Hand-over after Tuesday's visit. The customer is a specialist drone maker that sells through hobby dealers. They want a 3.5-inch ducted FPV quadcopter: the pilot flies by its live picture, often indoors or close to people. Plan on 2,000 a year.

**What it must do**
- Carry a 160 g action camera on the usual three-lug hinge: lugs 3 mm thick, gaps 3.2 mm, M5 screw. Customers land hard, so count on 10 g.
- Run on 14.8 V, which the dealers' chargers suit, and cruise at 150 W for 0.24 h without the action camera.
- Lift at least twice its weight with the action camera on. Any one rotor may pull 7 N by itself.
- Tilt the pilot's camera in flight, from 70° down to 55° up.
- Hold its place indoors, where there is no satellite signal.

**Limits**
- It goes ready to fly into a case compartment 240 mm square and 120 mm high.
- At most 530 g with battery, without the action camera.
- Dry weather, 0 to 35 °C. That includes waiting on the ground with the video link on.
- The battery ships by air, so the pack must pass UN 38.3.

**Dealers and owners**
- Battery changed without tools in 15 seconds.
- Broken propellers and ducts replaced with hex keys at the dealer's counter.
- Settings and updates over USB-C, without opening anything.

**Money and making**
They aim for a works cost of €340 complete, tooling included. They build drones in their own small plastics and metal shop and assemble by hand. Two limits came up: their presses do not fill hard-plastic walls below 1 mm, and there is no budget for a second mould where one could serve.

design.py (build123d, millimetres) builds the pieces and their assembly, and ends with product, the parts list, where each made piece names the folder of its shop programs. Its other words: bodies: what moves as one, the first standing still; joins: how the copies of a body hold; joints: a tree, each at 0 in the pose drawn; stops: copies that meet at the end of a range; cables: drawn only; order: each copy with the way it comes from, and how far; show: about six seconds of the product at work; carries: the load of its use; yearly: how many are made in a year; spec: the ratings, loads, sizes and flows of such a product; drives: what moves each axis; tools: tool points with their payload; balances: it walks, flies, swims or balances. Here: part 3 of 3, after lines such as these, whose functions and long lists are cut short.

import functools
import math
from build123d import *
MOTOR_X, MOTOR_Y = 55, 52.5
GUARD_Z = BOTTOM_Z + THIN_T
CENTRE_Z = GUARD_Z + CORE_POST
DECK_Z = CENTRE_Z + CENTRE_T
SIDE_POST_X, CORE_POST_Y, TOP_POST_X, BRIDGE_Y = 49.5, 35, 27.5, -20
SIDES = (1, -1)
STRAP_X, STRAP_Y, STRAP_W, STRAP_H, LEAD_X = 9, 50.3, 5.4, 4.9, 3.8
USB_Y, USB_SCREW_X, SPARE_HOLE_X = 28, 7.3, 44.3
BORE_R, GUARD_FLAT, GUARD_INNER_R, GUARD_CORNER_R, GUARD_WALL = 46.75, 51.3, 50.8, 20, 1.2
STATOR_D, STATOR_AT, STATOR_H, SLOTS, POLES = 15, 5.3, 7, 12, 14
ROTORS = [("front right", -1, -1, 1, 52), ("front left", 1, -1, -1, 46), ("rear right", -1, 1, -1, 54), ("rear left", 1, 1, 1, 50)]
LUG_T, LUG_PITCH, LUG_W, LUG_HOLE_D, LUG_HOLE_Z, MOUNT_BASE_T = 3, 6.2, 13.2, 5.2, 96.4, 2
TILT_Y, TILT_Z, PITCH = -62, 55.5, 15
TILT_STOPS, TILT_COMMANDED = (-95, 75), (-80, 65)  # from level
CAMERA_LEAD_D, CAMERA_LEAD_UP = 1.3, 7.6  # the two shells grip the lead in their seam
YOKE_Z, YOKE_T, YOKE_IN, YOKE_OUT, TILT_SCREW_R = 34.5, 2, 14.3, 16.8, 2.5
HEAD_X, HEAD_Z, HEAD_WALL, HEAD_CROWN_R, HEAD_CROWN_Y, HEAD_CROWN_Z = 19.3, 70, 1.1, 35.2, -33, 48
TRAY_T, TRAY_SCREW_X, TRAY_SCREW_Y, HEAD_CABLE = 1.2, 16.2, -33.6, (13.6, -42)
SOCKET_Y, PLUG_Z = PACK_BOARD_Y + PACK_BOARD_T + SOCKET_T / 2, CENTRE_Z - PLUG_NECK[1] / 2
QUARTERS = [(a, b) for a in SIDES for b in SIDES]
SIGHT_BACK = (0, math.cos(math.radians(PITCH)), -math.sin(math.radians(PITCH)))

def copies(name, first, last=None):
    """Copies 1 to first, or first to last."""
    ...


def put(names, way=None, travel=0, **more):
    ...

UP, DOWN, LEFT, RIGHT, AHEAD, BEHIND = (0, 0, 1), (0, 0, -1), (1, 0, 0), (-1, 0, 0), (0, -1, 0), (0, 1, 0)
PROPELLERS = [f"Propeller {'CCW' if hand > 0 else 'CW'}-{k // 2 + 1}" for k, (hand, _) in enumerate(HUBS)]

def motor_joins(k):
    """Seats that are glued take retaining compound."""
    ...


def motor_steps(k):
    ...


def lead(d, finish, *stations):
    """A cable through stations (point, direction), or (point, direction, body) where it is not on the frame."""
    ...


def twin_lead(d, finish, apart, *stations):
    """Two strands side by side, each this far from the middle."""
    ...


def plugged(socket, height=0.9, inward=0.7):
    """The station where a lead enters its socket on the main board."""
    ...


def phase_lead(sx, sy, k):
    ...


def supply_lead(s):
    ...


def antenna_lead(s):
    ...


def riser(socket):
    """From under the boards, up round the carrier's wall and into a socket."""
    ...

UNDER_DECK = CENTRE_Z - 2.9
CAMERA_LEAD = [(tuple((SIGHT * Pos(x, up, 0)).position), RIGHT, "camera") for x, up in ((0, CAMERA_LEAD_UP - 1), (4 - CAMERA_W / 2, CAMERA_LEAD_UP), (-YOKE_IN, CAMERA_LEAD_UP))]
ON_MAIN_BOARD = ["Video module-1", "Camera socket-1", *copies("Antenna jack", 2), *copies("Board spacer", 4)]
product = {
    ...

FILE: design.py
    "joins": [
        *[join for k in range(1, 5) for join in motor_joins(k)],
        *[[f"Foot-{k}", post, "press"] for k, post in enumerate(copies("Standoff 13", 2) + copies("Standoff 15", 2), 1)],
        # The antennas stick to the guards by their backing tape, and the foam presses them on
        *[[f"Antenna foam-{k}", f"Guard-{k}", "press"] for k in (1, 2)], *[[f"Antenna-{k}", f"Guard-{k}", "glue"] for k in (1, 2)],
        *[[name, f"Guard bracket-{k % 2 + 1}", "press"] for k, name in enumerate(copies("Press nut", 4))],
        *[[name, other, "snap"] for name in copies("Damper", 4) for other in ("Centre plate-1", "Yoke-1")],
        ["Camera front shell-1", "Camera rear shell-1", "glue"], ["Camera module-1", "Camera front shell-1", "glue"], ["Camera lens-1", "Camera module-1", "glue"],
        ["Tilt motor rotor-1", "Camera front shell-1", "glue"], ["Pivot bearing outer ring-1", "Camera front shell-1", "glue"],
        ["Pivot clip-1", "Pivot pin-1", "snap"],
        ["Satellite module-1", "Head tray-1", "glue"], ["Inertial unit-1", "Satellite module-1", "solder"],
        *[[name, "Main board-1", "solder"] for name in [*ON_MAIN_BOARD, "Stack socket-1"]], ["Stack header-1", "Speed controller board-1", "solder"],
        ["Gap pad-1", "Heat sink-1", "glue"], *[[name, "Centre plate-1", "press"] for name in copies("Stack insert", 4)],
        ["Vision module-1", "Vision housing-1", "glue"], *[[name, "Vision housing-1", "glue"] for name in copies("Infrared window", 2)],
        ["Battery case-1", "Battery floor-1", "weld"], ["Cell-1", "Battery floor-1", "glue"], *[[f"Cell-{k}", f"Cell-{k + 1}", "glue"] for k in (1, 2, 3)],
        # The cells' nickel tabs stand through the board's slots, and are soldered on its open face
        *[[name, "Battery board-1", "solder"] for name in copies("Cell", 4) + ["Battery socket-1"]],
        *[[f"Battery catch {side}-1", other, how] for side in ("left", "right") for other, how in (("Battery case-1", "weld"), (f"Cage {side}-1", "snap"))],
        ["Battery socket-1", "Battery floor-1", "glue"], ["Cell pad-1", "Cell-4", "glue"], ["Battery button-1", "Battery case-1", "snap"],
    ],
    "joints": [*[{"name": f"{name} rotor", "type": "hinge", "on": "frame", "moves": f"{name} rotor", "at": [sx * MOTOR_X, sy * MOTOR_Y, CENTRE_Z], "axis": [0, 0, hand]}
                 for name, sx, sy, hand, _ in ROTORS],
               {"name": "camera tilt", "type": "hinge", "on": "frame", "moves": "camera", "at": [0, TILT_Y, TILT_Z], "axis": [-1, 0, 0], "range": [stop - PITCH for stop in TILT_STOPS]}],
    # At power-up the camera runs to a stop, and counts its angle from there by its two Hall sensors
    "stops": [{"joint": "camera tilt", "at": stop - PITCH, "between": ["Camera rear shell-1", "Yoke-1"]} for stop in TILT_STOPS],
    # A shunt on the speed controller tells each controller the total current, and they hold it to 40 A, about 16 N of thrust; one rotor alone may take its peak.
    # 3750 rpm/V gives 2.55 mN m/A: 0.08 N m at 31.7 A, 0.025 N m at 10 A, and 55,500 rpm unloaded at 14.8 V
    "drives": [*[{"joint": f"{name} rotor", "by": [f"Stator-{k}", f"Magnet-{POLES * k}"], "rated": 0.025, "peak": 0.08, "speed": 333000} for k, (name, *_) in enumerate(ROTORS, 1)],
               {"joint": "camera tilt", "by": ["Tilt motor stator-1", "Tilt motor rotor-1"], "rated": 0.002, "peak": 0.005, "speed": 60}],
    "tools": [{"on": "Camera mount-1", "at": [0, BRIDGE_Y, LUG_HOLE_Z], "payload_kg": 0.16}],
    "balances": True,  # it flies
    "carries": [{"on": ["Camera mount-1"], "newtons": 16}],  # the action camera in a landing of 10 g
    # Rails: 14.8 V, 40 A at most, from the four cells (48 A) through the battery board's 50 A fuse and cut-off switches, socket and plug, by two 16 AWG leads to the speed controller;
    #   from there by the stack header to the main board, whose step-down converter gives 5 V, 3 A for the video module, camera, head, vision module and tilt driver,
    #   and whose regulator gives 3.3 V, 0.5 A for the flight controller.
    # Each rotor: three 50 A complementary half bridges on the speed controller, three 22 AWG leads under its arm; position from back-EMF, no encoder or brake.
    # Tilt motor and its two Hall sensors: driver on the main board, a seven-core loom. Camera: twenty-way micro-coaxial bundle, with a free loop beside the pivot.
    # Head: a ten-core loom, SPI for the inertial unit and a serial line for the satellite receiver. Vision module, USB socket and both antennas: a lead and a socket each.
    # Battery: its gauge reaches the flight controller by a data pair from the plug, which also reads the supply's voltage and current, and warns and lands in time.
    #   The cut-off switches lie in the pack's minus, so a switch in each data line opens with them.
    # Stopping: the flight controller disarms the bridges, the battery's button opens its cut-off switches, and sliding the battery out unplugs it.
    "cables": [
        *[phase_lead(sx, sy, k) for sx, sy in QUARTERS for k in range(3)], *[supply_lead(s) for s in SIDES], *[antenna_lead(s) for s in SIDES],
        lead(CAMERA_LEAD_D, "black rubber", *CAMERA_LEAD, ((-20.3, TILT_Y + 2.5, TILT_Z - 1.5), (0.1, 0.2, -1)),
             ((-16.6, -54, 48), (0.4, 0.5, -0.75)), ((-15, -51.4, 42.5), (0, 0.3, -1)), ((-16.8, -45.5, UNDER_DECK), (-0.55, 0.85, 0)), ((-22.6, -31, UNDER_DECK), BEHIND),
             plugged("camera", inward=-2), plugged("camera")),
        *twin_lead(0.5, "#b8741a plastic", (0, 0.2, 0.25), ((YOKE_IN - 0.45, TILT_Y + 3.5, TILT_Z - 3.5), (0, 1, -1)), ((YOKE_IN - 0.45, -51.5, 45), (0, 0.4, -1)),
                   ((16.8, -45.5, UNDER_DECK), (0.55, 0.85, 0)), ((22.6, -31, UNDER_DECK), (0.2, 1, 0)), ((26.4, -15, UNDER_DECK - 0.6), BEHIND), plugged("tilt")),
        *twin_lead(1, "black rubber", (0.55, 0, 0), ((*HEAD_CABLE, HEAD_Z), DOWN), ((*HEAD_CABLE, HEAD_Z - 6), DOWN), ((9.5, -34.5, DECK_Z), (0, 0.2, -1)),
                   ((12.6, -28, UNDER_DECK), (0.7, 0.7, -0.1)), ((17.8, -21.6, UNDER_DECK - 0.8), (0.1, 1, -0.1)), plugged("head")),
        lead(0.8, "black rubber", ((LEAD_X + 2.4, STRAP_Y - STRAP_W / 2 - 1, PLUG_Z), AHEAD), ((13, 35, UNDER_DECK), (0.55, -0.85, 0)), ((19.3, 21.5, UNDER_DECK - 0.6), AHEAD), plugged("battery")),
        lead(1, "black rubber", ((4.5, 0.5, GUARD_Z + 1), UP), ((7, 8, GUARD_Z + 7), (0.2, 1, 0.25)), *riser("vision")),
        lead(1, "black rubber", ((-2.5, USB_Y - 1.6, GUARD_Z + 5.5), AHEAD), ((-7, 20.5, GUARD_Z + 7.5), (-1, 0, 0.5)), *riser("usb")),
    ],
    "order": [
        put("Centre plate-1"), put(copies("Stack insert", 4), UP, 6),
        *[step for k in range(1, 5) for step in motor_steps(k)], put(copies("Motor screw", 16), UP, 10),
        {"group": "main board", "steps": [put("Main board-1"), put(ON_MAIN_BOARD, UP, 5), put("Stack socket-1", DOWN, 5)]},
        {"group": "heat sink", "steps": [put("Heat sink-1"), put("Gap pad-1", DOWN, 5)]},
        {"group": "carrier", "steps": [put("Board carrier-1"), put("@main board", UP, 12), put("@heat sink", UP, 5)]}, put("@carrier", DOWN, 20),
        {"group": "speed controller", "steps": [put("Speed controller board-1"), put("Stack header-1", UP, 5)]}, put("@speed controller", DOWN, 20),
        put(copies("Stack screw", 4), DOWN, 20),
        put(copies("Lead tape", 4), in_place="wound"), put("Battery plug-1", DOWN, 10), put("Plug strap-1", DOWN, 10),
        put(copies("Nut M2", 3, 4), UP, 5), put(copies("Strap screw", 2), DOWN, 14),
        put(copies("Damper", 4), DOWN, 14), put("Yoke-1", path=[[0, 0, -3.5], [0, 3.8, 0], [0, 0, -30]]),

        {"group": "camera", "steps": [put("Camera front shell-1"), put(["Camera module-1", "Camera lens-1"], SIGHT_BACK, 16), put(["Tilt motor stator-1", "Tilt motor rotor-1"], SIGHT_BACK, 12),
                                      put(["Pivot bearing inner ring-1", "Pivot bearing outer ring-1"], SIGHT_BACK, 12), put("Camera rear shell-1", SIGHT_BACK, 14)]},
        put("@camera", UP, 25), put(copies("Tilt motor screw", 2), LEFT, 8), put("Pivot pin-1", RIGHT, 8), put("Pivot clip-1", AHEAD, 16),
        put(copies("Standoff 25", 2) + copies("Standoff 15", 3, 4), DOWN, 20), put(copies("Countersunk screw", 2) + copies("Screw M3x8", 3, 4), UP, 12),
        {"group": "head", "steps": [put("Head tray-1"), put("Inertial unit-1", UP, 8), put("Satellite module-1", UP, 8), put("Head cover-1", UP, 14), put(copies("Tray screw", 2), DOWN, 8)]},
        {"group": "cage", "steps": [put("@head"), put("Cage left-1", LEFT, 25), put("Cage right-1", RIGHT, 25), put("Head screw-1", LEFT, 10), put("Head screw-2", RIGHT, 10)]},
        put("@cage", UP, 45), put(copies("Aluminium pad", 2), DOWN, 5), put(copies("Cage screw", 6), DOWN, 12),
        put(copies("Standoff 40", 2), UP, 45), put(copies("Screw M3x8", 2), DOWN, 12),
        {"group": "bridge", "steps": [put("Bridge-1"), put("Camera mount-1", DOWN, 20)]}, put("@bridge", UP, 10), put(copies("Screw M3x6", 2), UP, 10),
        *[{"group": f"guard {k}", "steps": [put(f"Guard-{k}"), put(f"Antenna-{k}", UP, 10), put(f"Antenna foam-{k}", UP, 10), put(f"Standoff 15-{k}", DOWN, 5),
                                            put(f"Screw M3x6-{k + 4}", UP, 16), put(f"Foot-{k + 2}", DOWN, 10)]} for k in (1, 2)],
        *[{"group": f"bracket {k}", "steps": [put(f"Guard bracket-{k}"), put([f"Press nut-{k}", f"Press nut-{k + 2}"], UP, 4)]} for k in (1, 2)],
        {"group": "vision", "steps": [put("Vision housing-1"), put(copies("Infrared window", 2), DOWN, 5), put(["Vision module-1", *copies("Vision lens", 2)], UP, 10)]},
        {"group": "underside", "steps": [put("Bottom plate-1"), put("@vision", DOWN, 8), put(copies("Nut M2", 2), UP, 5), put(copies("Vision screw", 2), DOWN, 10),
                                         put("USB socket-1", UP, 8), put(copies("USB screw", 2), DOWN, 10),
                                         put(copies("Standoff 13", 2), DOWN, 5), put(copies("Countersunk screw", 3, 4), UP, 10), put(copies("Foot", 2), DOWN, 10),
                                         put("@guard 1", UP, 20), put("@guard 2", UP, 20), put("@bracket 1", UP, 5), put("@bracket 2", UP, 5),
                                         put(copies("Guard screw", 4), DOWN, 20)]},
        put("@underside", DOWN, 30), put(copies("Guard screw", 5, 6) + copies("Screw M3x6", 3, 4), DOWN, 20),
        put(PROPELLERS, DOWN, 25), put(copies("Propeller screw", 8), DOWN, 12),
        {"group": "case", "steps": [put("Battery case-1"), put("Battery catch left-1", path=[[-4, 0, 0], [0, 0, -30]]), put("Battery catch right-1", path=[[4, 0, 0], [0, 0, -30]]),
                                    put("Battery button-1", path=[[0, -3, 0], [0, 0, -28]])]},
        {"group": "battery board", "steps": [put("Battery board-1"), put("Battery socket-1", BEHIND, 6)]},
        {"group": "battery", "steps": [put("Battery floor-1"), *[put(name, UP, 10) for name in copies("Cell", 4)], put("@battery board", BEHIND, 12),
                                       put("Cell pad-1", UP, 6), put("@case", UP, 35)]},
        put("@battery", BEHIND, 85),
    ],
    "show": [{"move": {**{f"{name} rotor": turns * 360 for name, *_ in ROTORS}, "camera tilt": tilt}, "seconds": seconds, "steady": True}
             for turns, tilt, seconds in ((2, 0, 1), (6, TILT_COMMANDED[0] - PITCH, 1.6), (13, TILT_COMMANDED[1] - PITCH, 2.4), (16, 0, 1.1))],
    "spec": {"grams": 481, "size": [2 * (MOTOR_X + GUARD_FLAT), 2 * (MOTOR_Y + GUARD_FLAT), LUG_HOLE_Z + LUG_W / 2], "volts": 14.8, "watts": 150, "run_hours": 0.24,
             # Each motor's own peak thrust
             "loads": [{"on": f"Motor base-{k}", "newtons": 7, "way": list(UP), "at": [sx * MOTOR_X, sy * MOTOR_Y, CENTRE_Z]} for k, (_, sx, sy, _, _) in enumerate(ROTORS, 1)]},
}
